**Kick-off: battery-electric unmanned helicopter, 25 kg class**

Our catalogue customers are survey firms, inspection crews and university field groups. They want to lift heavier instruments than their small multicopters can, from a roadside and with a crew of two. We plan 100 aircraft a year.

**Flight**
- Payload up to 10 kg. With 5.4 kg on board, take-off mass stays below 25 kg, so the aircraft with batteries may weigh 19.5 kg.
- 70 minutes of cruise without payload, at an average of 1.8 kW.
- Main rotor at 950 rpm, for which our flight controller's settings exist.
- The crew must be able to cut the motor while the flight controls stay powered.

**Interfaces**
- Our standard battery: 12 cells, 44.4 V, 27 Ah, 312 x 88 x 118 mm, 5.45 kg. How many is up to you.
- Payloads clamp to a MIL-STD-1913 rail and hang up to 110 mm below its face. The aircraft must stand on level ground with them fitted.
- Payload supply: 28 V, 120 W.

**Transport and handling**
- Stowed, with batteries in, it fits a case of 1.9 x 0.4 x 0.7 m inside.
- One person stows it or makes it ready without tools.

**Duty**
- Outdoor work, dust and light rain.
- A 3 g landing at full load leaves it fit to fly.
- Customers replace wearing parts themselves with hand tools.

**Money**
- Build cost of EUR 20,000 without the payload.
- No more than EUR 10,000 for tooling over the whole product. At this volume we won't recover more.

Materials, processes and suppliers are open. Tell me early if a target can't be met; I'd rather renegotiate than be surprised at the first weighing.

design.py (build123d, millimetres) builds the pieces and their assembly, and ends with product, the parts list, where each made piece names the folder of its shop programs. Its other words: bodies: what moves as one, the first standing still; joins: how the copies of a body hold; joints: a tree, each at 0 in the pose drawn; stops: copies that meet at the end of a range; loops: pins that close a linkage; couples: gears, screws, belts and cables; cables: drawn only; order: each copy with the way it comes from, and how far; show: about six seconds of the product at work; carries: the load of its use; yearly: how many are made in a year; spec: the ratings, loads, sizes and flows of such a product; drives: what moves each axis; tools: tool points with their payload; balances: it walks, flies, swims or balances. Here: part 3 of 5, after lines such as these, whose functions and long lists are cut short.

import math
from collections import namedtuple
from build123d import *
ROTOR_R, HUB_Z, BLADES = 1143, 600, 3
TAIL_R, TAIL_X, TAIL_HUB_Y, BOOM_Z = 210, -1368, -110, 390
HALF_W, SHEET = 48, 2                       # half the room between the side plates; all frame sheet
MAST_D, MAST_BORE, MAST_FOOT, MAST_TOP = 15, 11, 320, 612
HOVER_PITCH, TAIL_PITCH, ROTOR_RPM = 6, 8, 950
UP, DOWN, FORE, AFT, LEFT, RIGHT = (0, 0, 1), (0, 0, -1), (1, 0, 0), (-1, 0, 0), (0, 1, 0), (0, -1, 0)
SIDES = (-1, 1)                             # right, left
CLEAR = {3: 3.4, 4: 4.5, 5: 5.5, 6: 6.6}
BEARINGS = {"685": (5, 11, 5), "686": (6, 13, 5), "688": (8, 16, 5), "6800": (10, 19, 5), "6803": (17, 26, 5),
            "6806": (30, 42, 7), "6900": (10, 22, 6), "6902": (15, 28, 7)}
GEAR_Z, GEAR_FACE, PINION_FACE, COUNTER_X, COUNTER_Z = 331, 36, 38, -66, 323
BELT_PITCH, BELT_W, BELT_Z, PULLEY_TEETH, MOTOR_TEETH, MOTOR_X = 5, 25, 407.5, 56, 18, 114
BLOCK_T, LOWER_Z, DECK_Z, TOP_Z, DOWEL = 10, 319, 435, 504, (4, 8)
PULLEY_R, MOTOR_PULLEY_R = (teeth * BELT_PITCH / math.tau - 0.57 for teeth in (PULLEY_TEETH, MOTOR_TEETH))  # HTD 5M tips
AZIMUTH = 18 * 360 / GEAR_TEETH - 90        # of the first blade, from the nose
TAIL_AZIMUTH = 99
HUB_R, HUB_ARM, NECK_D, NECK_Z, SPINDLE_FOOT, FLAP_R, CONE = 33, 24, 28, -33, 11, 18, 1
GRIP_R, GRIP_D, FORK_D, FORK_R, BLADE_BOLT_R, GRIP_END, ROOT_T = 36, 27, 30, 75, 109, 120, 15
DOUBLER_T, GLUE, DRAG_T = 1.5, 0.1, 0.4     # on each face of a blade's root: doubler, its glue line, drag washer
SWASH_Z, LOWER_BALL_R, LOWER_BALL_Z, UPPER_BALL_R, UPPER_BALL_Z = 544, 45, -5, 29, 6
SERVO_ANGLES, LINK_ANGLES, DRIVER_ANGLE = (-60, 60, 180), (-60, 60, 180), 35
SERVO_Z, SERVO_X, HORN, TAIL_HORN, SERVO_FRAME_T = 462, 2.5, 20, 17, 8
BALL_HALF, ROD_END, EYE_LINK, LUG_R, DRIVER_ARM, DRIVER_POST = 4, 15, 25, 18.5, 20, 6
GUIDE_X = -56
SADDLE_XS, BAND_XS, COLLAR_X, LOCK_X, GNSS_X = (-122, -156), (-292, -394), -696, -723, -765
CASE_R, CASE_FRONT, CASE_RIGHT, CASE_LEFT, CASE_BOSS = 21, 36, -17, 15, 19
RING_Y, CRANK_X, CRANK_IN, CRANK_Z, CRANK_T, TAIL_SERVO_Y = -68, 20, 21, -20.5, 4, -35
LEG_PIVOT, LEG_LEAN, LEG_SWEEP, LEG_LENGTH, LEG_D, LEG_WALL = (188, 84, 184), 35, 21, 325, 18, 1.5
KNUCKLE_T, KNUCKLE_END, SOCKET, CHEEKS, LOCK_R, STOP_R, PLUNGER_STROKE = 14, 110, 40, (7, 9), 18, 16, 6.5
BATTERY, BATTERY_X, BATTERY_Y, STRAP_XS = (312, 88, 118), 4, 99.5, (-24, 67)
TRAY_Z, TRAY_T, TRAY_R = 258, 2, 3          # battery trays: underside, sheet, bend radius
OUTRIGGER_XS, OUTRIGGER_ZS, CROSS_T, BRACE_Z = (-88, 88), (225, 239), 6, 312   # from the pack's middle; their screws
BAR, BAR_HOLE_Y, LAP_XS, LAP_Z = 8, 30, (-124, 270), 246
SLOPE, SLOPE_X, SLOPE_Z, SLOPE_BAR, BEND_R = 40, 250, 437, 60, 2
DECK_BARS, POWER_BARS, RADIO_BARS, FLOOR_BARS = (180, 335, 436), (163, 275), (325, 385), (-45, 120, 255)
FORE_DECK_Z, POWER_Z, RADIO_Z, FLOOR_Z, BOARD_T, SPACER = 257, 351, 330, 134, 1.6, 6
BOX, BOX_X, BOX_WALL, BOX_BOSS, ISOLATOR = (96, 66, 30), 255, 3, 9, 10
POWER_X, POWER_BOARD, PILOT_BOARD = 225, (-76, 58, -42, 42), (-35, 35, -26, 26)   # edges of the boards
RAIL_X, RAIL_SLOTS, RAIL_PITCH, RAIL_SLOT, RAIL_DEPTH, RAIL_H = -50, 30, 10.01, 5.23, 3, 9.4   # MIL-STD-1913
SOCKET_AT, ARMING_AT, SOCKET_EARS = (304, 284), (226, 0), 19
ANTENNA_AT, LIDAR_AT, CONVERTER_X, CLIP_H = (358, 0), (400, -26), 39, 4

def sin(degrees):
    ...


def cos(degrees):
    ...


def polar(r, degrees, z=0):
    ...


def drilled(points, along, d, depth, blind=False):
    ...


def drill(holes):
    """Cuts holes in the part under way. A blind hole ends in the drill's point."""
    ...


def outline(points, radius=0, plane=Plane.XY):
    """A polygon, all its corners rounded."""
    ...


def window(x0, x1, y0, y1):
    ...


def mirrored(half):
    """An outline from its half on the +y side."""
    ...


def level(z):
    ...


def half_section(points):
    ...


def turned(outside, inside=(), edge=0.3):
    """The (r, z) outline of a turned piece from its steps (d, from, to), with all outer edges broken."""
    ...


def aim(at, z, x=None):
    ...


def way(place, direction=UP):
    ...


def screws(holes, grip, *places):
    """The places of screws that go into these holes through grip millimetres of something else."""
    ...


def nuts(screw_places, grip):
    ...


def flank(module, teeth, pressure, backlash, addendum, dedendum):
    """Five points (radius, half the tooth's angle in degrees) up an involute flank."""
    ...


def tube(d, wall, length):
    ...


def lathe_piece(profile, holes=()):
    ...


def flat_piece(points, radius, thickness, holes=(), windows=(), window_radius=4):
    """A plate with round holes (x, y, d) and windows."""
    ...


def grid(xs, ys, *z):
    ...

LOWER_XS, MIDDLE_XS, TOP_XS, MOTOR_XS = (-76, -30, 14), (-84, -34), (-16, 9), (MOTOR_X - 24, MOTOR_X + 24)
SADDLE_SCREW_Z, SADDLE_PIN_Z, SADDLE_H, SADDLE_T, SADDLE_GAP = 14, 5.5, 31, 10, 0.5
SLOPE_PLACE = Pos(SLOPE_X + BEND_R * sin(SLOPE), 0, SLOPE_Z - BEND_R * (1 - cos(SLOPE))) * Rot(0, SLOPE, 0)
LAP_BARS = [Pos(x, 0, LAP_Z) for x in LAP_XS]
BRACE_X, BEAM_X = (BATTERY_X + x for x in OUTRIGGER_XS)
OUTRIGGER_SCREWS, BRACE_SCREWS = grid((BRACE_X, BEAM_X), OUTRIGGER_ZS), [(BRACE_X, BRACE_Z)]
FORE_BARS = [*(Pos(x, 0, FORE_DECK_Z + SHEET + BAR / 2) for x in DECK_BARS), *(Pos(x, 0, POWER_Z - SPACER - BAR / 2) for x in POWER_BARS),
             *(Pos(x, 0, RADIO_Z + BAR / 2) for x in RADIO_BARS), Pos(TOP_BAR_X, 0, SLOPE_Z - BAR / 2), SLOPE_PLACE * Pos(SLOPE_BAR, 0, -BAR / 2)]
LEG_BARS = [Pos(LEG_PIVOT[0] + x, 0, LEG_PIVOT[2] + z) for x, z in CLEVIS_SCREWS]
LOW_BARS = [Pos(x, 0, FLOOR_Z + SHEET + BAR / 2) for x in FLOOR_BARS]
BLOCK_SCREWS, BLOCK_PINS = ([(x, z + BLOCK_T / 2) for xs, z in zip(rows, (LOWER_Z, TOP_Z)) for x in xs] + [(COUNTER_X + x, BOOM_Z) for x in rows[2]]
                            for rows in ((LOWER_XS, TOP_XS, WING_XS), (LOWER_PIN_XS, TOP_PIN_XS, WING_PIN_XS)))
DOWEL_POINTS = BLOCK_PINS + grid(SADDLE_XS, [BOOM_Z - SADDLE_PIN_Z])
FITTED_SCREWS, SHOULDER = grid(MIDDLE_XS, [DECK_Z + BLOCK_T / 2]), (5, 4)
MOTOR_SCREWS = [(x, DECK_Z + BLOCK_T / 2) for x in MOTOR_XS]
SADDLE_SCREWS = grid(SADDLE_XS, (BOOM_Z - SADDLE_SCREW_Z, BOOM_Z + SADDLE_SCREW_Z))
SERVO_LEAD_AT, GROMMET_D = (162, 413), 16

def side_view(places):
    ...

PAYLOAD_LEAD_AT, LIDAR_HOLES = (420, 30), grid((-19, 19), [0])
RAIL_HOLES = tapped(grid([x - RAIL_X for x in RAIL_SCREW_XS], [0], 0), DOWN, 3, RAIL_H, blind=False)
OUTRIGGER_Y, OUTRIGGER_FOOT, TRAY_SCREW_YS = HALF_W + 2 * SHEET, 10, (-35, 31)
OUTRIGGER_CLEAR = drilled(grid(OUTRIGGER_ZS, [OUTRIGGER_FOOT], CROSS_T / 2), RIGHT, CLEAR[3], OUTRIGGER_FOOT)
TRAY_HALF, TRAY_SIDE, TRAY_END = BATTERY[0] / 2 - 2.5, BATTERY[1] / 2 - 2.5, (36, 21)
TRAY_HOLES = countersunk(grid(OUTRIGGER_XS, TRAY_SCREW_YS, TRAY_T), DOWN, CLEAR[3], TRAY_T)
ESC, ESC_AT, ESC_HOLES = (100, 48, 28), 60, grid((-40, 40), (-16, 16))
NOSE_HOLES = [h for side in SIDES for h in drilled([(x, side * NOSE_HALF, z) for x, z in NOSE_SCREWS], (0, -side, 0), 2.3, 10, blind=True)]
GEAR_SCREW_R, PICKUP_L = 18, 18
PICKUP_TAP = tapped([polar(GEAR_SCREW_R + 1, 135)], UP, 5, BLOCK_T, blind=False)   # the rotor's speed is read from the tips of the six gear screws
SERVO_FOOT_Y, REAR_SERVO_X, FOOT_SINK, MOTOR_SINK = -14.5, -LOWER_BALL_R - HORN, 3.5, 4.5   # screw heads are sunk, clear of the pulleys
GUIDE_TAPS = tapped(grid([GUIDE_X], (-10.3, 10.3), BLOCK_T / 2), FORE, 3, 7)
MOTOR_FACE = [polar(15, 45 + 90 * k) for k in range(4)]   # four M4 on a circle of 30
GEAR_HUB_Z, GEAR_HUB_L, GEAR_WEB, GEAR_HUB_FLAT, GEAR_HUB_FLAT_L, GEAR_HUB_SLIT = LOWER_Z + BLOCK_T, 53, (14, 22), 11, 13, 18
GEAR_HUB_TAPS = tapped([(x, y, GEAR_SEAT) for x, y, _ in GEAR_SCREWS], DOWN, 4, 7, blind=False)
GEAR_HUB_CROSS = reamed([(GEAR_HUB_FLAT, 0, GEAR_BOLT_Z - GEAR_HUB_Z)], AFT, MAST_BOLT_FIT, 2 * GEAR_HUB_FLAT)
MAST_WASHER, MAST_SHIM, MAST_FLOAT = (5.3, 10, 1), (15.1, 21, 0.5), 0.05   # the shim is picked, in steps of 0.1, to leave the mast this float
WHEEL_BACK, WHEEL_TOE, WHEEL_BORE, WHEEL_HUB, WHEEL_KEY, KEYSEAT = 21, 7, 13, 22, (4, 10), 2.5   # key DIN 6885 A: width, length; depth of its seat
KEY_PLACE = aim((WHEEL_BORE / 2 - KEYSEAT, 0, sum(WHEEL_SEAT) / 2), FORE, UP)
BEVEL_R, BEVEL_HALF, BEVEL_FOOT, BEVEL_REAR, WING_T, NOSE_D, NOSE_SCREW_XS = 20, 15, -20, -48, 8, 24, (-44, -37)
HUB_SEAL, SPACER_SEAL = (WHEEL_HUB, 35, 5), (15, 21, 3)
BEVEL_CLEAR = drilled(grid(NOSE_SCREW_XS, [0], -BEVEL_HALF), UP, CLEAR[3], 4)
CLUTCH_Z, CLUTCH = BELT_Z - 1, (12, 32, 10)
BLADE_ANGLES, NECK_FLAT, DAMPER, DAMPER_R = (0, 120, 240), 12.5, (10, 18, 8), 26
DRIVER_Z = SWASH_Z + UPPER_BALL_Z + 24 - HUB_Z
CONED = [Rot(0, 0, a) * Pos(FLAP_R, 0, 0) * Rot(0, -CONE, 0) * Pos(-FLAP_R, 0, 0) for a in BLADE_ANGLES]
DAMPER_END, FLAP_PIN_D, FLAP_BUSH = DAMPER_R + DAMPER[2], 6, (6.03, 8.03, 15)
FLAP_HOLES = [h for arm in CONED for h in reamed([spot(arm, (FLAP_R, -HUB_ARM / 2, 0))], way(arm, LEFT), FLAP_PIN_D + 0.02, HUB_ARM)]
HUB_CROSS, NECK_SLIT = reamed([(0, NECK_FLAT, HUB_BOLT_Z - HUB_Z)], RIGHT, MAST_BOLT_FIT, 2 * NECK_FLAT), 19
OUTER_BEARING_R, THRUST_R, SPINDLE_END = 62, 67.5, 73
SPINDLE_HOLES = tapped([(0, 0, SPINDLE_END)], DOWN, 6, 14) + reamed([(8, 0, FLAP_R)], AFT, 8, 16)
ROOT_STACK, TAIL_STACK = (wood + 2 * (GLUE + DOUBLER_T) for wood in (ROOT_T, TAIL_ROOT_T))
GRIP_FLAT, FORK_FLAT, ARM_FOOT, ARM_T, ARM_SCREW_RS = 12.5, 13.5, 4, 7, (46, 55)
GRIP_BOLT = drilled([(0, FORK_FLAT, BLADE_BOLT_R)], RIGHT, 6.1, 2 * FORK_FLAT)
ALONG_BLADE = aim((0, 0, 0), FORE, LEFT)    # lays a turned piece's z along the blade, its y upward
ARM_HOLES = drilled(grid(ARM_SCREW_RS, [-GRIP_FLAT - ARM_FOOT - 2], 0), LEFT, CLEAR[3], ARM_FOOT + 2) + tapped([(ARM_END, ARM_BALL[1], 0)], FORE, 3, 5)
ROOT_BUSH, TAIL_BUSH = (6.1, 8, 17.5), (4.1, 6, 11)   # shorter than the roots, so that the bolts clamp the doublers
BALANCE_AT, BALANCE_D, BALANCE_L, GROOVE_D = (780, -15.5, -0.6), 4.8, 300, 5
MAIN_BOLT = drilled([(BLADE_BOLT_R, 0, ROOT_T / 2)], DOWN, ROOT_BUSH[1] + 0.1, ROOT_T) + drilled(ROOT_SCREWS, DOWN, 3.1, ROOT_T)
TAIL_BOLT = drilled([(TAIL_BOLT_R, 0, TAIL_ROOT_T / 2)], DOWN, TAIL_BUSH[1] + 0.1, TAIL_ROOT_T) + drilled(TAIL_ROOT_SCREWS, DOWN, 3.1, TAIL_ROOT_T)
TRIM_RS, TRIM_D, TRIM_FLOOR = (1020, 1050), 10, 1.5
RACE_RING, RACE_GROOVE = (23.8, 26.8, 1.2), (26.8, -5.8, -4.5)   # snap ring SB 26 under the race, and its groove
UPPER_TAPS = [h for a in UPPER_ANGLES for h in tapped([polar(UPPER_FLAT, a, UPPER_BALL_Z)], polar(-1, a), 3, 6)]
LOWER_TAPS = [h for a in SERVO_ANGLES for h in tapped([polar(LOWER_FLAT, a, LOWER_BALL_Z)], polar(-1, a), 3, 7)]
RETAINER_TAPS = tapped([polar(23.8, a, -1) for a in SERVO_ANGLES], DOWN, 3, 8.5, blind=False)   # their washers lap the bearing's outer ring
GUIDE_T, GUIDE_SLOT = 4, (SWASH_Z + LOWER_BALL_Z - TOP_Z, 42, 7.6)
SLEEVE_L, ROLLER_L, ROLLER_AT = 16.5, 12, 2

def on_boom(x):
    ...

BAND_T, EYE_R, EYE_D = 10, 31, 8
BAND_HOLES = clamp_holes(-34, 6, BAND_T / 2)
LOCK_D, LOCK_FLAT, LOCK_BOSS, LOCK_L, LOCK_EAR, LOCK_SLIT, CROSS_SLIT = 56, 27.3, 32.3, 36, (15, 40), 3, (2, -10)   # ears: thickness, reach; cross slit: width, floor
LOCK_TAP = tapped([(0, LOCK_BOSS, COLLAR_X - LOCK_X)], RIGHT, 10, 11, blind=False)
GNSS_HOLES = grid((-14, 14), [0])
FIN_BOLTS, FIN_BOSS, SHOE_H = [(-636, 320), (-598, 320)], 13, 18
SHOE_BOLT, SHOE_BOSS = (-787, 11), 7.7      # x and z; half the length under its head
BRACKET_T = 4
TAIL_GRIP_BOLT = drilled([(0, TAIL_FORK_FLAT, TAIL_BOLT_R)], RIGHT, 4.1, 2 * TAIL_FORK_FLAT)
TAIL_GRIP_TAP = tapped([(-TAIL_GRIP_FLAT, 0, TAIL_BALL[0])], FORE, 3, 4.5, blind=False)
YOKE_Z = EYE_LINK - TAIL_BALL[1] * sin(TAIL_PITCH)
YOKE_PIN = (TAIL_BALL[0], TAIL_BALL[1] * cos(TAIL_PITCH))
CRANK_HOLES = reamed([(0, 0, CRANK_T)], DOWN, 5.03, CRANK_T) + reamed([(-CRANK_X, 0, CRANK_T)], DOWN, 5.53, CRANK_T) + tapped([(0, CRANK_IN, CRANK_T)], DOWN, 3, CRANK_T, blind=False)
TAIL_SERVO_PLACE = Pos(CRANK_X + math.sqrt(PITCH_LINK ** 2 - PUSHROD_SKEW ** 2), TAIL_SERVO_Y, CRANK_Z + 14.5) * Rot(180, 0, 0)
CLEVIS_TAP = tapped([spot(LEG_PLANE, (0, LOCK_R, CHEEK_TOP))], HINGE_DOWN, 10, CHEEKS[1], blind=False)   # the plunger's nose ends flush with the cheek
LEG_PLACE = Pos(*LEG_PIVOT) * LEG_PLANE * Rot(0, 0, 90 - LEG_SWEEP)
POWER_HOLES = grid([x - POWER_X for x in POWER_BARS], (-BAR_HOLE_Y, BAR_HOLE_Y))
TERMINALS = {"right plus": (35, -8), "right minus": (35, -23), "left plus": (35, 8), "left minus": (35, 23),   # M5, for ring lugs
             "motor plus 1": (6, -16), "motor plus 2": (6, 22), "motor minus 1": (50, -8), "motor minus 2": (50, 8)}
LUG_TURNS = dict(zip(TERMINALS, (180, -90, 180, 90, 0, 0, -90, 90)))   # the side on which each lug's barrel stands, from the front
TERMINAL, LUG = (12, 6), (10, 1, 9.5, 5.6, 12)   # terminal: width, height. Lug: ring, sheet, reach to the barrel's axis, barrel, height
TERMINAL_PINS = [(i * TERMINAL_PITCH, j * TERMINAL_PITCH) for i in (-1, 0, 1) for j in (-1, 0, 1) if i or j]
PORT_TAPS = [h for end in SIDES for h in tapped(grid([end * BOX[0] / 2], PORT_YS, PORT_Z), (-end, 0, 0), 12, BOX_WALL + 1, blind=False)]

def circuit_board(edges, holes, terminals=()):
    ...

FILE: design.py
def make_power_board():
    return circuit_board(POWER_BOARD, POWER_HOLES, TERMINALS.values())


GUARD_CELL, GUARD_WALL, GUARD_H, GUARD_FOOT, GUARD_BAY, BAY_Z = 13.4, 1.4, 14, 2, 13.5, 3
TERMINAL_PLACES = [Pos(*TERMINALS[name]) * Rot(0, 0, turn) for name, turn in LUG_TURNS.items()]


def make_terminal_guard():
    """A wall round each terminal, higher than its screw, so that neither a lug nor a tool can bridge two. Each cell has a bay for its lug's barrel, with a floor over the shunts."""
    half = GUARD_CELL / 2
    with BuildPart() as guard:
        for x, y in POWER_HOLES[2:]:
            extrude(outline(window(x - 12, x + 4, y - 4, y + 4), 3), GUARD_FOOT)
        for reach, wall, z, mode in ((half, GUARD_WALL, 0, Mode.ADD), (GUARD_BAY, GUARD_WALL, BAY_Z, Mode.ADD), (half, 0, 0, Mode.SUBTRACT), (GUARD_BAY, 0, BAY_Z + GUARD_WALL, Mode.SUBTRACT)):
            with BuildSketch(level(z)), Locations(*TERMINAL_PLACES), Locations(((reach - half) / 2, 0)):
                Rectangle(reach + half + 2 * wall, GUARD_CELL + 2 * wall)
            extrude(amount=GUARD_H - z, mode=mode)
        drill(drilled(POWER_HOLES[2:], UP, CLEAR[3], GUARD_FOOT))
    return guard.part


# ---------------------------------------------------------------- bought parts
def socket_screw(d, length, head, key, depth):
    with BuildPart() as screw:
        revolve(half_section([(0, -length), (0.38 * d, -length), (d / 2, 0.12 * d - length), (d / 2, 0), *head]), Axis.Z)
        if key:
            with BuildSketch(level(head[-1][1])):
                RegularPolygon(key / 2, 6, major_radius=False)
            extrude(amount=-depth, mode=Mode.SUBTRACT)
    return screw.part


def make_cap_screw(d, length):
    r, key = {3: (2.75, 2.5), 4: (3.5, 3), 5: (4.25, 4), 6: (5, 5)}[d]
    return socket_screw(d, length, [(r, 0), (r, 0.9 * d), (0.9 * r, d), (0, d)], key, 0.55 * d)


def make_button_screw(d, length):
    r, high, key = 0.95 * d, 0.55 * d, {3: 2, 4: 2.5, 5: 3}[d]
    return socket_screw(d, length, [(r, 0), (r, 0.15 * high), (0.9 * r, 0.4 * high), (0.68 * r, 0.78 * high), (0.42 * r, high), (0, high)], key, 0.6 * high)


def make_countersunk_screw():
    with BuildPart() as screw:
        revolve(half_section([(0, -8), (1.14, -8), (1.5, -7.64), (1.5, -1.86), (3.36, 0), (0, 0)]), Axis.Z)
        with BuildSketch():
            RegularPolygon(1, 6, major_radius=False)
        extrude(amount=-1.1, mode=Mode.SUBTRACT)
    return screw.part


def make_fitted_screw():
    with BuildPart() as screw:
        add(socket_screw(4, SHOULDER[1] + 8, [(4.5, 0), (4.5, 3.6), (4.1, 4), (0, 4)], 3, 2.4))
        Cylinder(SHOULDER[0] / 2, SHOULDER[1], align=(Align.CENTER, Align.CENTER, Align.MAX))
    return screw.part


def make_tapping_screw(length=9.5):
    with BuildPart() as screw:
        revolve(half_section([(0, -length), (0.3, -length), (1.45, 2.3 - length), (1.45, 0), (2.75, 0), (2.75, 1.4), (1.8, 2.4), (0, 2.4)]), Axis.Z)
        with Locations((0, 0, 2.4)):
            Box(3, 0.7, 2.4, mode=Mode.SUBTRACT)
            Box(0.7, 3, 2.4, mode=Mode.SUBTRACT)
    return screw.part


def make_lock_nut(d):
    flats, hexagon, height = {3: (5.5, 2.4, 4), 4: (7, 3.2, 5), 5: (8, 4.7, 6.2), 6: (10, 5.2, 7)}[d]
    with BuildPart() as nut:
        with BuildSketch():
            RegularPolygon(flats / 2, 6, major_radius=False)
        extrude(amount=hexagon)
        revolve(half_section([(0, hexagon), (0.47 * flats, hexagon), (0.4 * flats, height), (0, height)]), Axis.Z)
        Cylinder(d / 2, 3 * height, mode=Mode.SUBTRACT)
    return nut.part


def make_spring_pin(d, length):
    """A coiled pin as fitted; free, it is 0.15 to 0.6 larger than its hole."""
    return lathe_piece(turned([(d, 0, length)], [(0.55 * d, 0, length)], 0.1 * d))


def make_dowel(d, length):
    return lathe_piece([(0, 0), (0.4 * d, 0), (d / 2, 0.1 * d), (d / 2, length - 0.1 * d), (0.4 * d, length), (0, length)])


def make_rubber_ring(bore, d, width):
    """A damper, or a shaft seal without its lip and spring"""
    return lathe_piece(turned([(d, 0, width)], [(bore, 0, width)], 0.5))


def make_washer(bore, d, thickness):
    return tube(d, (d - bore) / 2, thickness)


def make_snap_ring():
    with BuildPart() as ring:
        add(make_washer(*RACE_RING))
        Box(RACE_RING[1], 5, 3 * RACE_RING[2], align=(Align.MIN, Align.CENTER, Align.CENTER), mode=Mode.SUBTRACT)
    return ring.part


def ball_track(r, width, play):
    """The balls are drawn as one ridge on the inner ring, in the outer ring's groove"""
    low, high = 0.35 * width - play, 0.65 * width + play
    return [(r, low), (r + 0.6, low), (r + 0.6, high), (r, high)]


def make_inner_ring(name):
    bore, d, width = BEARINGS[name]
    r = (bore + 0.32 * (d - bore)) / 2
    return lathe_piece([(bore / 2 + 0.2, 0), (r, 0), *ball_track(r, width, 0), (r, width), (bore / 2 + 0.2, width), (bore / 2, width - 0.2), (bore / 2, 0.2)])


def make_outer_ring(name):
    bore, d, width = BEARINGS[name]
    r = (bore + 0.32 * (d - bore)) / 2 + 0.25
    return lathe_piece([(r, 0), (d / 2 - 0.3, 0), (d / 2, 0.3), (d / 2, width - 0.3), (d / 2 - 0.3, width), (r, width), *ball_track(r, width, 0.03)[::-1]])


def make_mast_plug():
    return lathe_piece(turned([(MAST_BORE + 0.04, -9, 0), (MAST_D, 0, 2)], edge=0.6))


def make_clutch():
    bore, d, width = CLUTCH
    return lathe_piece(turned([(d, 0, width)], [(bore, 0, width)], 0.5))


def make_swash_ball():
    """A plastic ball that is made to slide: its E10 bore is 0.03 to 0.1 over the mast."""
    with BuildPart() as ball:
        Sphere(11)
        Box(30, 30, 12, mode=Mode.INTERSECT)
        Cylinder(MAST_D / 2 + 0.03, 30, mode=Mode.SUBTRACT)
    return ball.part


def make_swash_race():
    with BuildPart() as race:
        revolve(half_section(turned([(26, -4.5, 4.5)])), Axis.Z)
        Sphere(11.03, mode=Mode.SUBTRACT)
    return race.part


def make_rod_end():
    """Its eye lies about z; its shank points along x."""
    with BuildPart() as end:
        Cylinder(5.2, 2.8)
        with BuildSketch(Plane.YZ.offset(6)):
            Circle(2.6)
        extrude(amount=ROD_END - 6)
        loft([outline(window(-2.5, 2.5, -1.3, 1.3), 0.8, Plane.YZ.offset(4)), outline(window(-1.8, 1.8, -1.75, 1.75), 0.8, Plane.YZ.offset(6))])
        Sphere(3.53, mode=Mode.SUBTRACT)
        drill(drilled([(ROD_END, 0, 0)], AFT, 3, 8))
    return end.part


def make_rod_ball():
    with BuildPart() as ball:
        Sphere(3.5)
        Cylinder(2.1, 2 * BALL_HALF)
        Cylinder(1.52, 10, mode=Mode.SUBTRACT)
    return ball.part


def make_ball_stud():
    with BuildPart() as stud:
        revolve(half_section([(0, -4), (1.2, -4), (1.5, -3.6), (1.5, 0), (1.5, 3), (0, 3)]), Axis.Z)
        with BuildSketch():
            RegularPolygon(2.5, 6, major_radius=False)
        extrude(amount=1.2)
        with Locations((0, 0, 4)):
            Sphere(2.75)
    return stud.part


def make_bevel_gear(teeth, mate, face, bore, hub, back, pin, toe, first):
    """Module 1. The apex is at the origin and the hub toward +z; first: the angle of the first tooth. Without a pin it has a keyway."""
    cone, reach = math.degrees(math.atan2(teeth, mate)), math.hypot(teeth, mate) / 2
    points, root = flank(1, teeth / cos(cone), 20, 0.16, 1, 1.25)
    points = [(root - 0.4, points[0][1]), *points] if root < points[0][0] - 0.01 else [(root - 0.4, points[0][1] * 1.05), *points]
    virtual, small, boss = teeth / cos(cone) / 2, 1 - face / reach, bore / 2 + (1.2 if pin else 3)
    on_cone = lambda h, w=0, scale=1: Vector(teeth / 2 + h * cos(cone), w, mate / 2 - h * sin(cone)) * scale
    rim = [on_cone(-1.25, 0, small - 0.015), on_cone(-1.25, 0, 1.015), on_cone(-3, 0, 1.015)]
    blank = [(bore / 2, toe), (rim[0].X - 0.6, toe), *((p.X, p.Z) for p in rim), (hub / 2, rim[2].Z), (hub / 2, back - 1), (boss, back - 1), (boss, back), (bore / 2, back)]
    sides = [(r * cos(a) - virtual, side * r * sin(a)) for side in SIDES for r, a in points[::-side]]
    tooth = Solid.make_loft([Wire.make_polygon([on_cone(h, w, scale) for h, w in sides]) for scale in (small, 1)], ruled=True)
    with BuildPart() as gear:
        revolve(half_section(blank), Axis.Z)
        with PolarLocations(0, teeth, first):
            add(tooth)
        if pin:
            drill(drilled([(hub / 2, 0, pin)], AFT, 3, hub))
        else:
            Box(bore / 2 + WHEEL_KEY[0] - KEYSEAT + 0.2, WHEEL_KEY[0] + 0.02, 3 * back, align=(Align.MIN, Align.CENTER, Align.CENTER), mode=Mode.SUBTRACT)
    return gear.part


def make_motor_stator():
    with BuildPart() as stator:
        revolve(half_section([(5.1, 0), (31, 0), (32, 1), (32, 5), (28, 8), (11, 8), (11, 13), (27.5, 13), (27.5, 48), (11, 48), (11, 53), (5.1, 53)]), Axis.Z)
        with Locations((0, 0, 30.5)), PolarLocations(23.5, 12):
            Box(10, 2, 35, mode=Mode.SUBTRACT)
        drill(drilled(MOTOR_FACE, UP, 4, 7))
    return stator.part


def make_motor_rotor():
    with BuildPart() as rotor:
        revolve(half_section([(0, -47), (4.6, -47), (5, -46.6), (5, 53.2), (28, 53.2), (28, 10), (32, 10), (33, 11), (33, 54), (0, 54)]), Axis.Z)
        with Locations((9.5, 0, -43)):      # flat for the pulley's set screw
            Box(10, 10, 10, mode=Mode.SUBTRACT)
    return rotor.part


def make_motor_cap():
    with BuildPart() as cap:
        revolve(half_section([(0, 54), (33, 54), (33, 60), (31, 62), (0, 62)]), Axis.Z)
        with Locations((0, 0, 58)), PolarLocations(25, 8):   # fan outlets
            Box(20, 9, 4, mode=Mode.SUBTRACT)
        with Locations((0, 0, 62)), PolarLocations(17, 8):
            Cylinder(4, 10, mode=Mode.SUBTRACT)
    return cap.part


def belt_teeth(teeth, r, z):
    """HTD 5M: round grooves that flare into radiused tips."""
    with BuildSketch(level(z)) as toothed:
        Circle(r)
        with PolarLocations(r - 0.55, teeth):
            Circle(1.65, mode=Mode.SUBTRACT)
        fillet(toothed.vertices().filter_by(lambda v: math.hypot(v.X, v.Y) > r - 0.01), 0.4)
    return toothed.sketch


def make_clutch_pulley():
    width, hub, rim = BELT_W + 2, CLUTCH[1] / 2 + 2.5, PULLEY_R - 4
    with BuildPart() as pulley:
        extrude(belt_teeth(PULLEY_TEETH, PULLEY_R, 0), width)
        for z0, z1 in ((0, 11), (15, width)):
            revolve(half_section(window(hub, rim, z0, z1)), Axis.Z, mode=Mode.SUBTRACT)
        drill(drilled([(0, 0, 0)], UP, CLUTCH[1] - 0.05, 2 * CLUTCH[2]) + drilled([(0, 0, 0)], UP, 28, width) + drilled([(0, 0, width)], DOWN, 2 * hub + 1, 5))
        drill(drilled([polar((hub + rim) / 2, 45 * k) for k in range(8)], UP, 16, width))
    return pulley.part


MOTOR_HUB_R, SET_SCREW_Z = 10.5, -5.2


def make_motor_pulley():
    with BuildPart() as pulley:
        extrude(belt_teeth(MOTOR_TEETH, MOTOR_PULLEY_R, -0.5), BELT_W + 1)
        for r, z0, z1 in ((MOTOR_HUB_R, -9, -1.5), (16.5, -1.5, -0.5), (16.5, BELT_W + 0.5, BELT_W + 1.5)):
            revolve(half_section(window(0, r, z0, z1)), Axis.Z)
        drill(drilled([(0, 0, -9)], UP, 10.03, 2 * BELT_W) + drilled([(MOTOR_HUB_R, 0, SET_SCREW_Z)], AFT, 4, 7))
    return pulley.part


def make_set_screw():
    return socket_screw(4, 6, [(0, 0)], 2, 2)


def make_belt():
    """Its teeth lie in the pulleys' grooves and aren't drawn."""
    span = MOTOR_X - COUNTER_X
    lean = math.degrees(math.acos((PULLEY_R - MOTOR_PULLEY_R) / span))
    with BuildPart() as belt:
        for thickness, mode in ((1.7, Mode.ADD), (0.02, Mode.SUBTRACT)):
            big, small = PULLEY_R + thickness, MOTOR_PULLEY_R + thickness
            a, b = Vector(polar(big, lean)), Vector(polar(small, lean)) + Vector(span, 0)
            with BuildSketch():
                with BuildLine():
                    ThreePointArc(a, (-big, 0), (a.X, -a.Y))
                    Line((a.X, -a.Y), (b.X, -b.Y))
                    ThreePointArc((b.X, -b.Y), (span + small, 0), b)
                    Line(b, a)
                make_face()
            extrude(amount=BELT_W, dir=UP, mode=mode)
    return belt.part


def make_servo(case, ears):
    """The shaft stands on z; z = 0 is the upper face of the ears."""
    x0, x1, width, depth = case
    with BuildPart() as servo:
        extrude(outline(window(x0, x1, -width / 2, width / 2), 2.5, level(-depth)), depth + 7.5)
        extrude(outline(window(ears[0][0] - 3, ears[-1][0] + 3, -width / 2 + 0.5, width / 2 - 0.5), 2, level(-2.5)), 2.5)
        with BuildSketch(level(7.5)):
            Circle(6)
        extrude(amount=1.5)
        drill(drilled([(x, y, 0) for x, y in ears], DOWN, 3.4, 2.5) + drilled([(0, 0, 9)], DOWN, 6.1, 8))
    return servo.part


def make_servo_output():
    return lathe_piece([(0, 1.1), (3, 1.1), (3, 13), (1.5, 13), (1.5, 7), (0, 7)])


def make_servo_horn(reach):
    with BuildPart() as horn:
        with BuildSketch(level(10.5)):
            SlotCenterPoint((reach / 2, 0), (0, 0), 7)
        extrude(amount=4)
        with BuildSketch(level(9.5)):
            Circle(5.5)
        extrude(amount=5)
        drill(drilled([(0, 0, 9.5)], UP, 6, 3.5) + drilled([(0, 0, 13)], UP, 3.2, 1.5) + drilled([(reach, 0, 10.5)], UP, 3, 4))
    return horn.part


def make_plunger_body():
    with BuildPart() as body:
        revolve(half_section([(0, -CHEEKS[1]), (4.3, -CHEEKS[1]), (5, 0.7 - CHEEKS[1]), (5, 0), (5, 13), (0, 13)]), Axis.Z)
        with BuildSketch():
            RegularPolygon(6, 6, major_radius=False)
        extrude(amount=4)
        drill(drilled([(0, 0, 13)], DOWN, 6.06, 23) + drilled([(0, 0, 2)], UP, 8, 2 + PLUNGER_STROKE))
    return body.part


def make_plunger_pin():
    return lathe_piece([(0, -15), (2.4, -15), (3, -14.4), (3, 2), (3.9, 2), (3.9, 4), (3, 4), (3, 13.5), (5.5, 13.5), (6, 19), (10, 20), (10, 23), (8, 25), (0, 25)])


def make_clamp_knob():
    with BuildPart() as knob:
        revolve(half_section([(0, -16), (1.9, -16), (2.5, -15.4), (2.5, 0), (4.5, 0), (4.5, 10), (11, 12), (11, 17), (10, 18), (0, 18)]), Axis.Z)
        with PolarLocations(13, 6):
            Cylinder(4, 40, mode=Mode.SUBTRACT)
    return knob.part


def make_battery():
    with BuildPart() as battery:
        Box(*BATTERY, align=(Align.CENTER, Align.CENTER, Align.MIN))
        fillet(battery.edges(), 5)
        for end in SIDES:                   # seams of the end caps
            with BuildSketch(Plane.YZ.offset(end * (BATTERY[0] / 2 - 14))), Locations((0, BATTERY[2] / 2)):
                Rectangle(BATTERY[1] + 2, BATTERY[2] + 2)
                RectangleRounded(BATTERY[1] - 2, BATTERY[2] - 2, 4, mode=Mode.SUBTRACT)
            extrude(amount=0.75, both=True, mode=Mode.SUBTRACT)
        with Locations(*grid([0], (-BATTERY[1] / 2, BATTERY[1] / 2), BATTERY[2] - 9)):   # and of the lid
            Box(BATTERY[0] - 28, 2, 1.5, mode=Mode.SUBTRACT)
        with Locations(*grid([BATTERY[0] / 2], (-7, 7), 82)):   # outlets of the leads
            Cylinder(5.5, 8, rotation=(0, 90, 0))
    return battery.part


def make_strap():
    """It goes round pack and tray, 420, is cinched back through its buckle, and laps by 78."""
    half, high = BATTERY[1] / 2, BATTERY[2] + TRAY_T
    with BuildSketch() as girth:
        Polygon((TRAY_SIDE, 0), (half, 6), (half, high), (-half, high), (-half, 6), (-TRAY_SIDE, 0), align=None)
        fillet(girth.vertices().group_by(Axis.Y)[-1], 5)
    with BuildPart() as strap:
        with BuildSketch(Plane.YZ):
            offset(girth.sketch, 1.4)
            add(girth.sketch, mode=Mode.SUBTRACT)
        extrude(amount=10, both=True)
        extrude(outline(window(-10, 10, 5 - half, half - 5), plane=level(high + 1.4)), 1.4)
        extrude(outline(window(-13, 13, -5, 5), 3, level(high + 1.4)), 3)
    return strap.part


def make_controller():
    with BuildPart() as esc:
        Box(*ESC, align=(Align.CENTER, Align.CENTER, Align.MIN))
        fillet(esc.edges().filter_by(Axis.Y).group_by(Axis.Z)[-1], 12)
        with Locations((0, 0, ESC[2])), GridLocations(0, 6, 1, 7):   # cooling ribs
            Box(ESC[0], 2, 4, mode=Mode.SUBTRACT)
        drill(drilled(ESC_HOLES, UP, 3, 7))
    return esc.part


def make_power_socket():
    """It has mounting ears; the plug comes from +x."""
    with BuildPart() as socket:
        extrude(outline(window(-12, 12, -14, 14), 1.5), 13)
        extrude(outline(window(-4, 4, -SOCKET_EARS - 3.5, SOCKET_EARS + 3.5), 3), 3)
        extrude(outline(window(4, 12, -12.5, 12.5), plane=level(1.5)), 10, mode=Mode.SUBTRACT)
        drill(drilled(grid([0], (-SOCKET_EARS, SOCKET_EARS), 0), UP, CLEAR[3], 3))
    return socket.part


def make_power_plug():
    with BuildPart() as plug:
        extrude(outline(window(4, 12, -12.5, 12.5), plane=level(1.5)), 10)
        extrude(outline(mirrored([(34, 10), (28, 14), (12, 14)]), 1.5, level(0.3)), 12.7)
    return plug.part


def make_terminal():
    """Its eight pins are soldered through the board."""
    with BuildPart() as terminal:
        add(flat_piece(window(-TERMINAL[0] / 2, TERMINAL[0] / 2, -TERMINAL[0] / 2, TERMINAL[0] / 2), 0.5, TERMINAL[1], [(0, 0, 5)]))
        with BuildSketch(), Locations(*TERMINAL_PINS):
            Rectangle(1.1, 1.1)
        extrude(amount=-2.5)
    return terminal.part


def make_ring_lug():
    ring, sheet, reach, barrel, height = LUG
    with BuildPart() as lug:
        with BuildSketch():
            Circle(ring / 2)
            Rectangle(reach - barrel / 2 + sheet, barrel, align=(Align.MIN, Align.CENTER))
            Circle(2.65, mode=Mode.SUBTRACT)
        extrude(amount=sheet)
        extrude(outline(window(reach - barrel / 2, reach - barrel / 2 + sheet, -barrel / 2, barrel / 2)), height / 2)
        with Locations((reach, 0, height / 3)):
            add(tube(barrel, 0.7, 2 * height / 3))
    return lug.part

def make_radio():
    """It hangs under its flange, z = 0."""
    with BuildPart() as radio:
        extrude(outline(window(-37, 37, -25, 25), 4, level(-24)), 24)
        extrude(outline(window(-37, 37, -35, 35), 4, level(-2)), 2)
        drill(drilled(grid((-30, 30), (-BAR_HOLE_Y, BAR_HOLE_Y), 0), DOWN, CLEAR[3], 2))
    return radio.part


def make_whip():
    lean = Vector(cos(47), 0, -sin(47))
    with BuildPart() as whip:
        revolve(half_section([(0, 10), (3, 10), (3, 0), (5.5, 0), (5.5, -9), (4.5, -12), (0, -12)]), Axis.Z)
        with Locations((0, 0, -14)):
            Sphere(5.5)
        with Locations(aim((0, 0, -14), lean)):
            add(lathe_piece([(0, 0), (4.6, 0), (4.2, 150), (3, 170), (1.8, 252), (0, 253)]))
    return whip.part


def make_unit(size, radius, holes):
    """A boxed unit that is screwed on from its underside."""
    with BuildPart() as unit:
        extrude(outline(window(-size[0] / 2, size[0] / 2, -size[1] / 2, size[1] / 2), radius), size[2])
        chamfer(unit.edges().group_by(Axis.Z)[-1], 1.5)
        drill(drilled(holes, UP, 3, 7))
    return unit.part


LIDAR_SIZE, PORT_L = (46, 22, 20), 38


def make_lidar():
    with BuildPart() as lidar:
        add(make_unit(LIDAR_SIZE, 4, LIDAR_HOLES))
        drill(drilled(grid((-7, 7), [0], 0), UP, 11, 2))
    return lidar.part


def make_gnss():
    with BuildPart() as gnss:
        Cylinder(25, 14, align=(Align.CENTER, Align.CENTER, Align.MIN))
        fillet(gnss.edges().group_by(Axis.Z)[-1], 4)
        drill(drilled(GNSS_HOLES, UP, 3, 7))
    return gnss.part


def make_isolator():
    return lathe_piece([(1.5, 0), (5, 0), (5, 1.5), (4, 5), (5, 8.5), (5, ISOLATOR), (1.5, ISOLATOR), (1.5, ISOLATOR + 6), (0, ISOLATOR + 6), (0, 6.5), (1.5, 6.5)])


def make_box_socket():
    with BuildPart() as socket:
        revolve(half_section(turned([(12, -8, 12)], edge=0.5)), Axis.Z)
        with BuildSketch():
            RegularPolygon(7.5, 6, major_radius=False)
        extrude(amount=3.5)
    return socket.part


def make_box_plug():
    return lathe_piece([(6, 3.5), (7.3, 3.5), (7.3, 28), (4.5, PORT_L), (0, PORT_L), (0, 12), (6, 12)])


def make_speed_pickup():
    with BuildPart() as pickup:
        revolve(half_section(turned([(5, -PICKUP_L, 9)], edge=0.4)), Axis.Z)
        with BuildSketch():
            RegularPolygon(4, 6, major_radius=False)
        extrude(amount=3)
    return pickup.part


def make_vent():
    with BuildPart() as vent:
        revolve(half_section([(0, -4), (2.6, -4), (3, -3.6), (3, 0), (4.5, 0), (4.5, 5), (3.5, 6), (0, 6)]), Axis.Z)
        with BuildSketch():
            RegularPolygon(5, 6, major_radius=False)
        extrude(amount=2.5)
        drill(drilled([(0, 0, -4)], UP, 3, 7.5))
    return vent.part


def make_post():
    with BuildPart() as post:
        with BuildSketch():
            RegularPolygon(2.75, 6, major_radius=False)
        extrude(amount=DRIVER_POST)
        revolve(half_section([(0, -5), (1.2, -5), (1.5, -4.6), (1.5, 0), (0, 0)]), Axis.Z)
        drill(drilled([(0, 0, DRIVER_POST)], DOWN, 3, 5))
    return post.part


def make_grommet():
    return lathe_piece(turned([(GROMMET_D + 3, -1.5, 0), (GROMMET_D, 0, SHEET), (GROMMET_D + 3, SHEET, SHEET + 1.5)], [(GROMMET_D - 4, -1.5, SHEET + 1.5)], 0.5))


def make_eye_liner():
    return lathe_piece(turned([(EYE_D + 1.5, -1, 0), (EYE_D, 0, BAND_T), (EYE_D + 1.5, BAND_T, BAND_T + 1)], [(EYE_D - 2, -1, BAND_T + 1)]))


def make_edge_trim(opening):
    """A U section that lines a window in a side plate or in the carrier's floor."""
    (x0, y0), _, (x1, y1), _ = opening
    rim = lambda grow, z: outline(window(x0 - grow, x1 + grow, y0 - grow, y1 + grow), 4 + grow, level(z))
    with BuildPart() as trim:
        extrude(rim(0, 0), SHEET)
        for z in (-1.2, SHEET):
            extrude(rim(1.5, z), 1.2)
        extrude(rim(-1.5, -1.2), SHEET + 2.4, mode=Mode.SUBTRACT)
    return trim.part


def make_clip(d, height):
    """What it holds runs along x, so high above the base."""
    with BuildPart() as clip:
        extrude(outline(window(-6, 6, -6, 6), 2), 1.2)
        with BuildSketch(Plane.YZ):
            with Locations((0, height)):
                Circle(d / 2 + 1.4)
                Circle(d / 2, mode=Mode.SUBTRACT)
                Rectangle(0.6 * d, d + 1, align=(Align.CENTER, Align.MIN), mode=Mode.SUBTRACT)
        extrude(amount=3, both=True)
    return clip.part


PLUG_D, PLUG_L, PLUG_CLIP_H, LEAD_PLUG_L = 13, 46, 8.5, 24


def make_round_plug():
    return lathe_piece(turned([(9, 0, 10), (PLUG_D, 10, 36), (10, 36, PLUG_L)], edge=1))


def make_lead_plug():
    return lathe_piece(turned([(7, 0, LEAD_PLUG_L)], edge=1))


# ---------------------------------------------------------------- where every copy stands
def plate_place(side, inner):
    return aim((0, side * inner + SHEET * (side > 0), 0), RIGHT, FORE)


def side_screws(points, y):
    """Screws from the right and then from the left, their heads y from the middle."""
    return [aim((x, side * y, z), (0, side, 0)) for side in SIDES for x, z in points]


def bar_screws(bars, grip, side):
    """Screws into the cross holes of bars, from above (1) or below (-1)."""
    return [bar * aim((0, y, side * (BAR / 2 + grip)), (0, 0, side)) for bar in bars for y in (-BAR_HOLE_Y, BAR_HOLE_Y)]


def rod_end_at(ball, other):
    along = (other - ball.position).normalized()
    axis = way(ball)
    return aim(ball.position, axis - along * axis.dot(along), along)


def rod_between(a, b, length):
    along = (b.position - a.position).normalized()
    return aim((a.position + b.position) / 2 - along * (length / 2 - ROD_END), along)


def ball_on(holes, place=Location()):
    """A rod end's ball in front of each tapped hole; its z points to the screw's head."""
    return screws(holes, BALL_HALF, place)


def pins(holes, length, *places):
    """Pins or bushes, each in the middle of its hole."""
    return [place * aim(h.at + h.along * (h.depth + length) / 2, -h.along) for place in places or [Location()] for h in holes]


def stacked(places, *heights):
    return [place * Pos(0, 0, z) for place in places for z in heights]


def knee(a, b, first, second):
    """Where two links from a and from b meet, outboard, in one plane."""
    span = math.dist(a, b)
    angle = math.atan2(b[1] - a[1], b[0] - a[0]) + math.acos((first ** 2 + span ** 2 - second ** 2) / (2 * first * span))
    return a[0] + first * math.cos(angle), a[1] + first * math.sin(angle)


CROSS = Rot(0, 0, AZIMUTH + 90)             # the mast's cross bolts
ROTOR = Pos(0, 0, HUB_Z) * Rot(0, 0, AZIMUTH)
ARMS = [ROTOR * arm for arm in CONED]
BLADE_PLACES = [arm * Rot(-HOVER_PITCH, 0, 0) for arm in ARMS]
SPINDLES, GRIPS = ([p * ALONG_BLADE for p in places] for places in (ARMS, BLADE_PLACES))
SWASH = Pos(0, 0, SWASH_Z)
UPPER_SWASH, DRIVER_PLANE = SWASH * Rot(0, 0, AZIMUTH), ROTOR * Rot(0, 0, DRIVER_ANGLE)
DRIVER_KNEE = knee((LUG_R, DRIVER_Z), (UPPER_BALL_R + DRIVER_POST, SWASH_Z + UPPER_BALL_Z - HUB_Z), DRIVER_ARM, EYE_LINK)
DRIVER = DRIVER_PLANE * aim((LUG_R, 0, DRIVER_Z), Vector(DRIVER_Z - DRIVER_KNEE[1], 0, DRIVER_KNEE[0] - LUG_R), Vector(DRIVER_KNEE[0] - LUG_R, 0, DRIVER_KNEE[1] - DRIVER_Z))
SERVOS = [aim((SERVO_X, side * (HALF_W + SHEET + SERVO_FRAME_T), SERVO_Z), (0, -side, 0), DOWN) for side in SIDES]
SERVOS.append(aim((REAR_SERVO_X, SERVO_FOOT_Y - SERVO_FRAME_T / 2, SERVO_Z), LEFT, FORE))
COUNTER, MOTOR = Pos(COUNTER_X, 0, COUNTER_Z), Pos(MOTOR_X, 0, DECK_Z + BLOCK_T)
WHEEL, TAKE_OFF = Pos(COUNTER_X, 0, BOOM_Z) * Rot(180, 0, 0), on_boom(COUNTER_X)
GEAR_HUB_PLACE, BEVEL_CASE, COLLAR = Pos(0, 0, GEAR_HUB_Z) * CROSS, Pos(COUNTER_X, 0, BOOM_Z), on_boom(COLLAR_X)
SADDLES = [on_boom(x + SADDLE_T / 2) * Rot(0, 0, turn) for x in SADDLE_XS for turn in (0, 180)]
BANDS = [on_boom(x + BAND_T / 2) * Rot(0, 0, -90) for x in BAND_XS]
TRAYS = [Pos(BATTERY_X, side * BATTERY_Y, TRAY_Z) * Rot(0, 0, 90 + 90 * side) for side in SIDES]
OUTRIGGERS = [aim((x + side * CROSS_T / 2, side * OUTRIGGER_Y, 0), (-side, 0, 0), UP) for side in SIDES for x in (BRACE_X, BEAM_X)]
TAIL = Pos(TAIL_X, 0, BOOM_Z)
TAIL_IN, TAIL_SIDE = TAIL * aim((0, 0, 0), FORE, UP), TAIL * aim((0, 0, 0), RIGHT, FORE)
TAIL_OUT = TAIL_SIDE * Rot(0, 0, TAIL_AZIMUTH)
TAIL_ROTOR = TAIL_OUT * Pos(0, 0, -TAIL_HUB_Y) * Rot(180, 0, 0)
TAIL_ARMS = [TAIL_ROTOR * Rot(0, 0, a) for a in (0, 180)]
TAIL_BLADES = [arm * Rot(-TAIL_PITCH, 0, 0) for arm in TAIL_ARMS]
TAIL_SPINDLES, TAIL_GRIPS = ([p * ALONG_BLADE for p in places] for places in (TAIL_ARMS, TAIL_BLADES))
YOKE, RING = TAIL_ROTOR * Pos(0, 0, YOKE_Z), TAIL * aim((0, RING_Y, 0), LEFT, AFT)
CRANK, BRACKET = TAIL * Pos(CRANK_X, RING_Y, CRANK_Z), TAIL * Pos(0, 0, -CASE_R - BRACKET_T)
HORNS = [*(aim(s.position, way(s), FORE) for s in SERVOS), TAIL * TAIL_SERVO_PLACE * Rot(0, 0, 90)]
CLEVISES = [Pos(LEG_PIVOT[0], side * LEG_PIVOT[1], LEG_PIVOT[2]) * Rot(0, 0, 90 - 90 * side) for side in SIDES]
across = lambda v: Vector(v.X, -v.Y, v.Z)
LEGS = [aim(across(LEG_PLACE.position), -across(way(LEG_PLACE)), across(way(LEG_PLACE, FORE))), LEG_PLACE]
PLUNGERS = screws(CLEVIS_TAP, 0, *CLEVISES) + screws(LOCK_TAP, 0, COLLAR)
BOX_PLACE, RADIO = Pos(BOX_X, 0, FORE_DECK_Z + SHEET + ISOLATOR), Pos(sum(RADIO_BARS) / 2, 0, RADIO_Z)
ESC_PLACE = SLOPE_PLACE * Pos(ESC_AT, 0, SHEET)
SOCKETS = [aim((SOCKET_AT[0], side * (HALF_W + SHEET), SOCKET_AT[1]), (0, side, 0), AFT) for side in SIDES]
ARMING = Pos(*ARMING_AT, SLOPE_Z + SHEET) * Rot(0, 0, 90)
GNSS, LIDAR = Pos(GNSS_X, 0, BOOM_Z + LOCK_FLAT + SHEET), Pos(*LIDAR_AT, FORE_DECK_Z + SHEET)
CONVERTER, CARRIER_PLUG = Pos(CONVERTER_X, 0, FLOOR_Z + SHEET), aim((385, 30, 162), (-0.85, 0, -0.53))
PLUG_CLIP = aim((62, -HALF_W - 2 * SHEET, 141), RIGHT, FORE)   # the payload's plug is parked in it
PAYLOAD_PLUG = PLUG_CLIP * aim((-PLUG_L / 2, 0, PLUG_CLIP_H), FORE)
LEAD_PLUG = aim((-772, -25.5, BOOM_Z + 14), FORE)   # in the tail servo's lead
POWER_PLACE, PICKUP = Pos(POWER_X, 0, POWER_Z), screws(PICKUP_TAP, 0, Pos(0, 0, LOWER_Z))[0]
LUGS = [POWER_PLACE * place * Pos(0, 0, BOARD_T + TERMINAL[1]) for place in TERMINAL_PLACES]
PORTS = screws(PORT_TAPS, 0, BOX_PLACE)


def from_below(holes, grip, place):
    return screws(drilled(holes, UP, 3, 0), grip, place)


# The balls of the rod ends, two to a link: three servo links, three pitch links and the tail pushrod; then the three hinged links
HORN_BALLS = [horn * Pos(HORN, 0, 14.5 + BALL_HALF) for horn in HORNS[:3]]
ARM_BALLS = [ball_on(ARM_HOLES[-1:], blade)[0] for blade in BLADE_PLACES]
UPPER_BALLS = ball_on(UPPER_TAPS, UPPER_SWASH)
LINKS = [*zip(HORN_BALLS, ball_on(LOWER_TAPS, SWASH)), *zip(ARM_BALLS, UPPER_BALLS),
         (HORNS[3] * Pos(TAIL_HORN, 0, 10.5 - BALL_HALF) * Rot(180, 0, 0), ball_on(CRANK_HOLES[-1:], CRANK)[0])]
EYE_BALLS = [UPPER_BALLS[3] * Pos(0, 0, DRIVER_POST), *(ball_on(TAIL_GRIP_TAP, grip)[0] for grip in TAIL_GRIPS)]
EYE_PINS = [DRIVER * aim((DRIVER_ARM, 0, 0), LEFT), *(arm * aim((*YOKE_PIN, YOKE_Z), FORE) for arm in TAIL_ARMS)]
BALLS = [ball for pair in LINKS for ball in pair] + EYE_BALLS
GUIDE_BALL = 6                              # the rear ball on the swashplate; its long screw carries the guide sleeve
BLADE_BOLTS, TAIL_BOLTS = screws(GRIP_BOLT, 0, *GRIPS), screws(TAIL_GRIP_BOLT, 0, *TAIL_GRIPS)
MAST_BOLTS = screws(GEAR_HUB_CROSS, MAST_WASHER[2], GEAR_HUB_PLACE) + screws(HUB_CROSS, 0, ROTOR)
FLAP_PINS, FIN_SCREWS = screws(FLAP_HOLES, 0, ROTOR), [aim((x, -FIN_BOSS, z), RIGHT) for x, z in FIN_BOLTS]
SHOE_SCREWS = [aim((SHOE_BOLT[0], -SHOE_BOSS, SHOE_BOLT[1]), RIGHT)]
ROOT_BOLTS, TAIL_ROOT_BOLTS = screws(MAIN_BOLT[1:], GLUE + DOUBLER_T, *BLADE_PLACES), screws(TAIL_BOLT[1:], GLUE + DOUBLER_T, *TAIL_BLADES)
SOCKET_SCREWS = [place * Pos(0, side * SOCKET_EARS, 3) for place in [*SOCKETS, ARMING] for side in SIDES]
OUTSIDE = HALF_W + SHEET
# Clips keep the leads off belt and gears: outside both plates, twice inside the right one, and under the lower block
CLIPS = [*(aim((90, side * OUTSIDE, 408), (0, side, 0), FORE) for side in SIDES), *(aim((x, -HALF_W, 402), LEFT, FORE) for x in (20, 95)),
         *(aim((LOWER_XS[1], side * 25, LOWER_Z), DOWN, FORE) for side in SIDES)]

PLACES = {
    "Side plate": [plate_place(side, HALF_W) for side in SIDES],
    "Carrier plate": [plate_place(side, OUTSIDE) for side in SIDES],
    "Frame bar": FORE_BARS + LAP_BARS, "Carrier bar": LOW_BARS + LEG_BARS,
    "Fore deck": [Pos(0, 0, FORE_DECK_Z)], "Carrier floor": [Pos(0, 0, FLOOR_Z)], "Payload rail": [Pos(RAIL_X, 0, FLOOR_Z)],
    "Cross brace": [aim((BRACE_X + CROSS_T / 2, 0, 0), AFT, UP)], "Cross beam": [aim((BEAM_X + CROSS_T / 2, 0, 0), AFT, UP)], "Outrigger": OUTRIGGERS, "Battery tray": TRAYS,
    "Controller tray": [Pos(SLOPE_X, 0, SLOPE_Z)], "Nose cap": [Location()],
    "Frame screw": side_screws(BLOCK_SCREWS + MOTOR_SCREWS + side_view(FORE_BARS[:5]), OUTSIDE),
    "Radio bar screw": side_screws(side_view(FORE_BARS[5:7]), OUTSIDE), "Top bar screw": side_screws(side_view(FORE_BARS[7:]), OUTSIDE),
    "Dowel": side_screws(DOWEL_POINTS, OUTSIDE - DOWEL[1]), "Fitted screw": side_screws(FITTED_SCREWS, OUTSIDE),
    "Saddle screw": side_screws(SADDLE_SCREWS, OUTSIDE),
    "Carrier screw": side_screws(side_view(LOW_BARS), OUTSIDE + SHEET), "Lap screw": side_screws(side_view(LAP_BARS), OUTSIDE + SHEET),
    "Brace screw": side_screws(BRACE_SCREWS, OUTSIDE), "Outrigger screw": screws(OUTRIGGER_CLEAR, 0, *OUTRIGGERS), "Tray screw": screws(TRAY_HOLES, 0, *TRAYS),
    "Deck screw": bar_screws(FORE_BARS[:3] + LOW_BARS, SHEET, -1) + bar_screws(FORE_BARS[5:7], 2, -1) + bar_screws(FORE_BARS[7:], SHEET, 1),
    "Rail screw": screws(RAIL_HOLES, SHEET, Pos(RAIL_X, 0, FLOOR_Z)), "Nose screw": screws(NOSE_HOLES, SHEET + 0.1),
    # transmission
    "Lower block": [Pos(0, 0, LOWER_Z)], "Middle block": [Pos(0, 0, DECK_Z)], "Top block": [Pos(0, 0, TOP_Z)], "Motor mount": [Pos(MOTOR_X, 0, DECK_Z)],
    "Mast bearing": [Pos(0, 0, GEAR_HUB_Z - 7), Pos(0, 0, TOP_Z)], "Countershaft bearing": [COUNTER, Pos(COUNTER_X, 0, DECK_Z)],
    "Mast": [Pos(0, 0, MAST_FOOT) * CROSS], "Mast plug": [Pos(0, 0, MAST_TOP)],
    "Mast shim": stacked([GEAR_HUB_PLACE], GEAR_HUB_L), "Mast sleeve": stacked([GEAR_HUB_PLACE], GEAR_HUB_L + MAST_SHIM[2]),
    "Speed pickup": [PICKUP], "Gear hub": [GEAR_HUB_PLACE], "Main gear": [Pos(0, 0, GEAR_Z) * CROSS],
    "Gear sleeve": screws(GEAR_HUB_TAPS, 0, GEAR_HUB_PLACE), "Gear washer": screws(GEAR_HUB_TAPS, 8, GEAR_HUB_PLACE),
    "Gear screw": screws(GEAR_HUB_TAPS, 8.8, GEAR_HUB_PLACE), "Mast bolt": MAST_BOLTS,
    "Mast washer": screws(GEAR_HUB_CROSS, 0, GEAR_HUB_PLACE) + nuts(MAST_BOLTS[:1], 2 * GEAR_HUB_FLAT + MAST_WASHER[2]),
    "Mast nut": nuts(MAST_BOLTS[:1], 2 * (GEAR_HUB_FLAT + MAST_WASHER[2])) + nuts(MAST_BOLTS[1:], 2 * NECK_FLAT),
    "Clamp screw": screws(BAND_HOLES[:1], 0, *BANDS),
    "Countershaft": [COUNTER], "Bevel wheel": [WHEEL], "Wheel key": [COUNTER * KEY_PLACE],
    "Bevel case": [BEVEL_CASE], "Hub seal": stacked([BEVEL_CASE], BEVEL_FOOT), "Spacer seal": stacked([BEVEL_CASE], BEVEL_HALF - SPACER_SEAL[2]), "Housing screw": screws(BEVEL_CLEAR, 0, BEVEL_CASE),
    "Clutch spacer": [WHEEL * Pos(0, 0, WHEEL_TOE) * Rot(180, 0, 0)], "Sprag clutch": stacked([Pos(COUNTER_X, 0, CLUTCH_Z)], 0, CLUTCH[2]), "Clutch pulley": [Pos(COUNTER_X, 0, CLUTCH_Z)],
    "Belt": [Pos(COUNTER_X, 0, BELT_Z)], "Motor stator": [MOTOR], "Motor rotor": [MOTOR], "Motor cap": [MOTOR], "Motor pulley": [Pos(MOTOR_X, 0, BELT_Z)],
    "Pulley set screw": [aim((MOTOR_X + MOTOR_HUB_R, 0, BELT_Z + SET_SCREW_Z), FORE)], "Motor screw": from_below(MOTOR_FACE, BLOCK_T - MOTOR_SINK, MOTOR),
    # head
    "Rotor hub": [ROTOR], "Spindle": SPINDLES, "Flap bush": pins(SPINDLE_HOLES[1:], FLAP_BUSH[2], *SPINDLES),
    "Flap pin": FLAP_PINS, "Flap washer": nuts(FLAP_PINS, HUB_ARM), "Flap screw": nuts(FLAP_PINS, HUB_ARM + 0.8),
    "Damper": stacked(SPINDLES, DAMPER_R), "Step washer": stacked(SPINDLES, DAMPER_END), "Blade grip": GRIPS,
    "Grip bearing": stacked(GRIPS, GRIP_R, OUTER_BEARING_R), "Grip shim": stacked(GRIPS, THRUST_R - 0.5),
    "Thrust race": stacked(GRIPS, THRUST_R), "Thrust cage": stacked(GRIPS, THRUST_R + 1.5),
    "Spindle washer": stacked(GRIPS, SPINDLE_END), "Spindle bolt": stacked(GRIPS, SPINDLE_END + 1.6), "Grip cap": stacked(GRIPS, FORK_R),
    "Pitch arm": BLADE_PLACES, "Arm screw": screws(ARM_HOLES[:2], 0, *BLADE_PLACES),
    "Main blade": BLADE_PLACES, "Root doubler": stacked(BLADE_PLACES, -ROOT_STACK / 2, ROOT_T / 2 + GLUE),
    "Drag washer": stacked([blade * Pos(BLADE_BOLT_R, 0) for blade in BLADE_PLACES], -ROOT_STACK / 2 - DRAG_T, ROOT_STACK / 2),
    "Balance rod": [blade * aim(BALANCE_AT, FORE) for blade in BLADE_PLACES], "Root bush": [blade * Pos(BLADE_BOLT_R, 0, -ROOT_BUSH[2] / 2) for blade in BLADE_PLACES],
    "Root screw": ROOT_BOLTS, "Root nut": nuts(ROOT_BOLTS, ROOT_STACK), "Rod potting": BLADE_PLACES, "Trim weight": [blade * Pos(r, 0, 0) for blade in BLADE_PLACES for r in TRIM_RS],
    "Blade bolt": BLADE_BOLTS, "Blade nut": nuts(BLADE_BOLTS, 2 * FORK_FLAT),
    "Swash ball": [SWASH], "Swash race": [SWASH], "Snap ring": stacked([UPPER_SWASH], RACE_GROOVE[1]), "Upper swash ring": [UPPER_SWASH], "Lower swash ring": [SWASH], "Swash bearing": stacked([SWASH], -8),
    "Swash washer": screws(RETAINER_TAPS, 0, SWASH), "Swash screw": screws(RETAINER_TAPS, 0.5, SWASH),
    "Swash guide": [aim((GUIDE_X, 0, TOP_Z), AFT, RIGHT)], "Guide screw": screws(GUIDE_TAPS, GUIDE_T, Pos(0, 0, TOP_Z)),
    "Guide sleeve": stacked([BALLS[GUIDE_BALL - 1]], BALL_HALF), "Guide bolt": stacked([BALLS[GUIDE_BALL - 1]], BALL_HALF + SLEEVE_L + 0.5),
    "Guide roller": stacked([BALLS[GUIDE_BALL - 1]], BALL_HALF + ROLLER_AT),
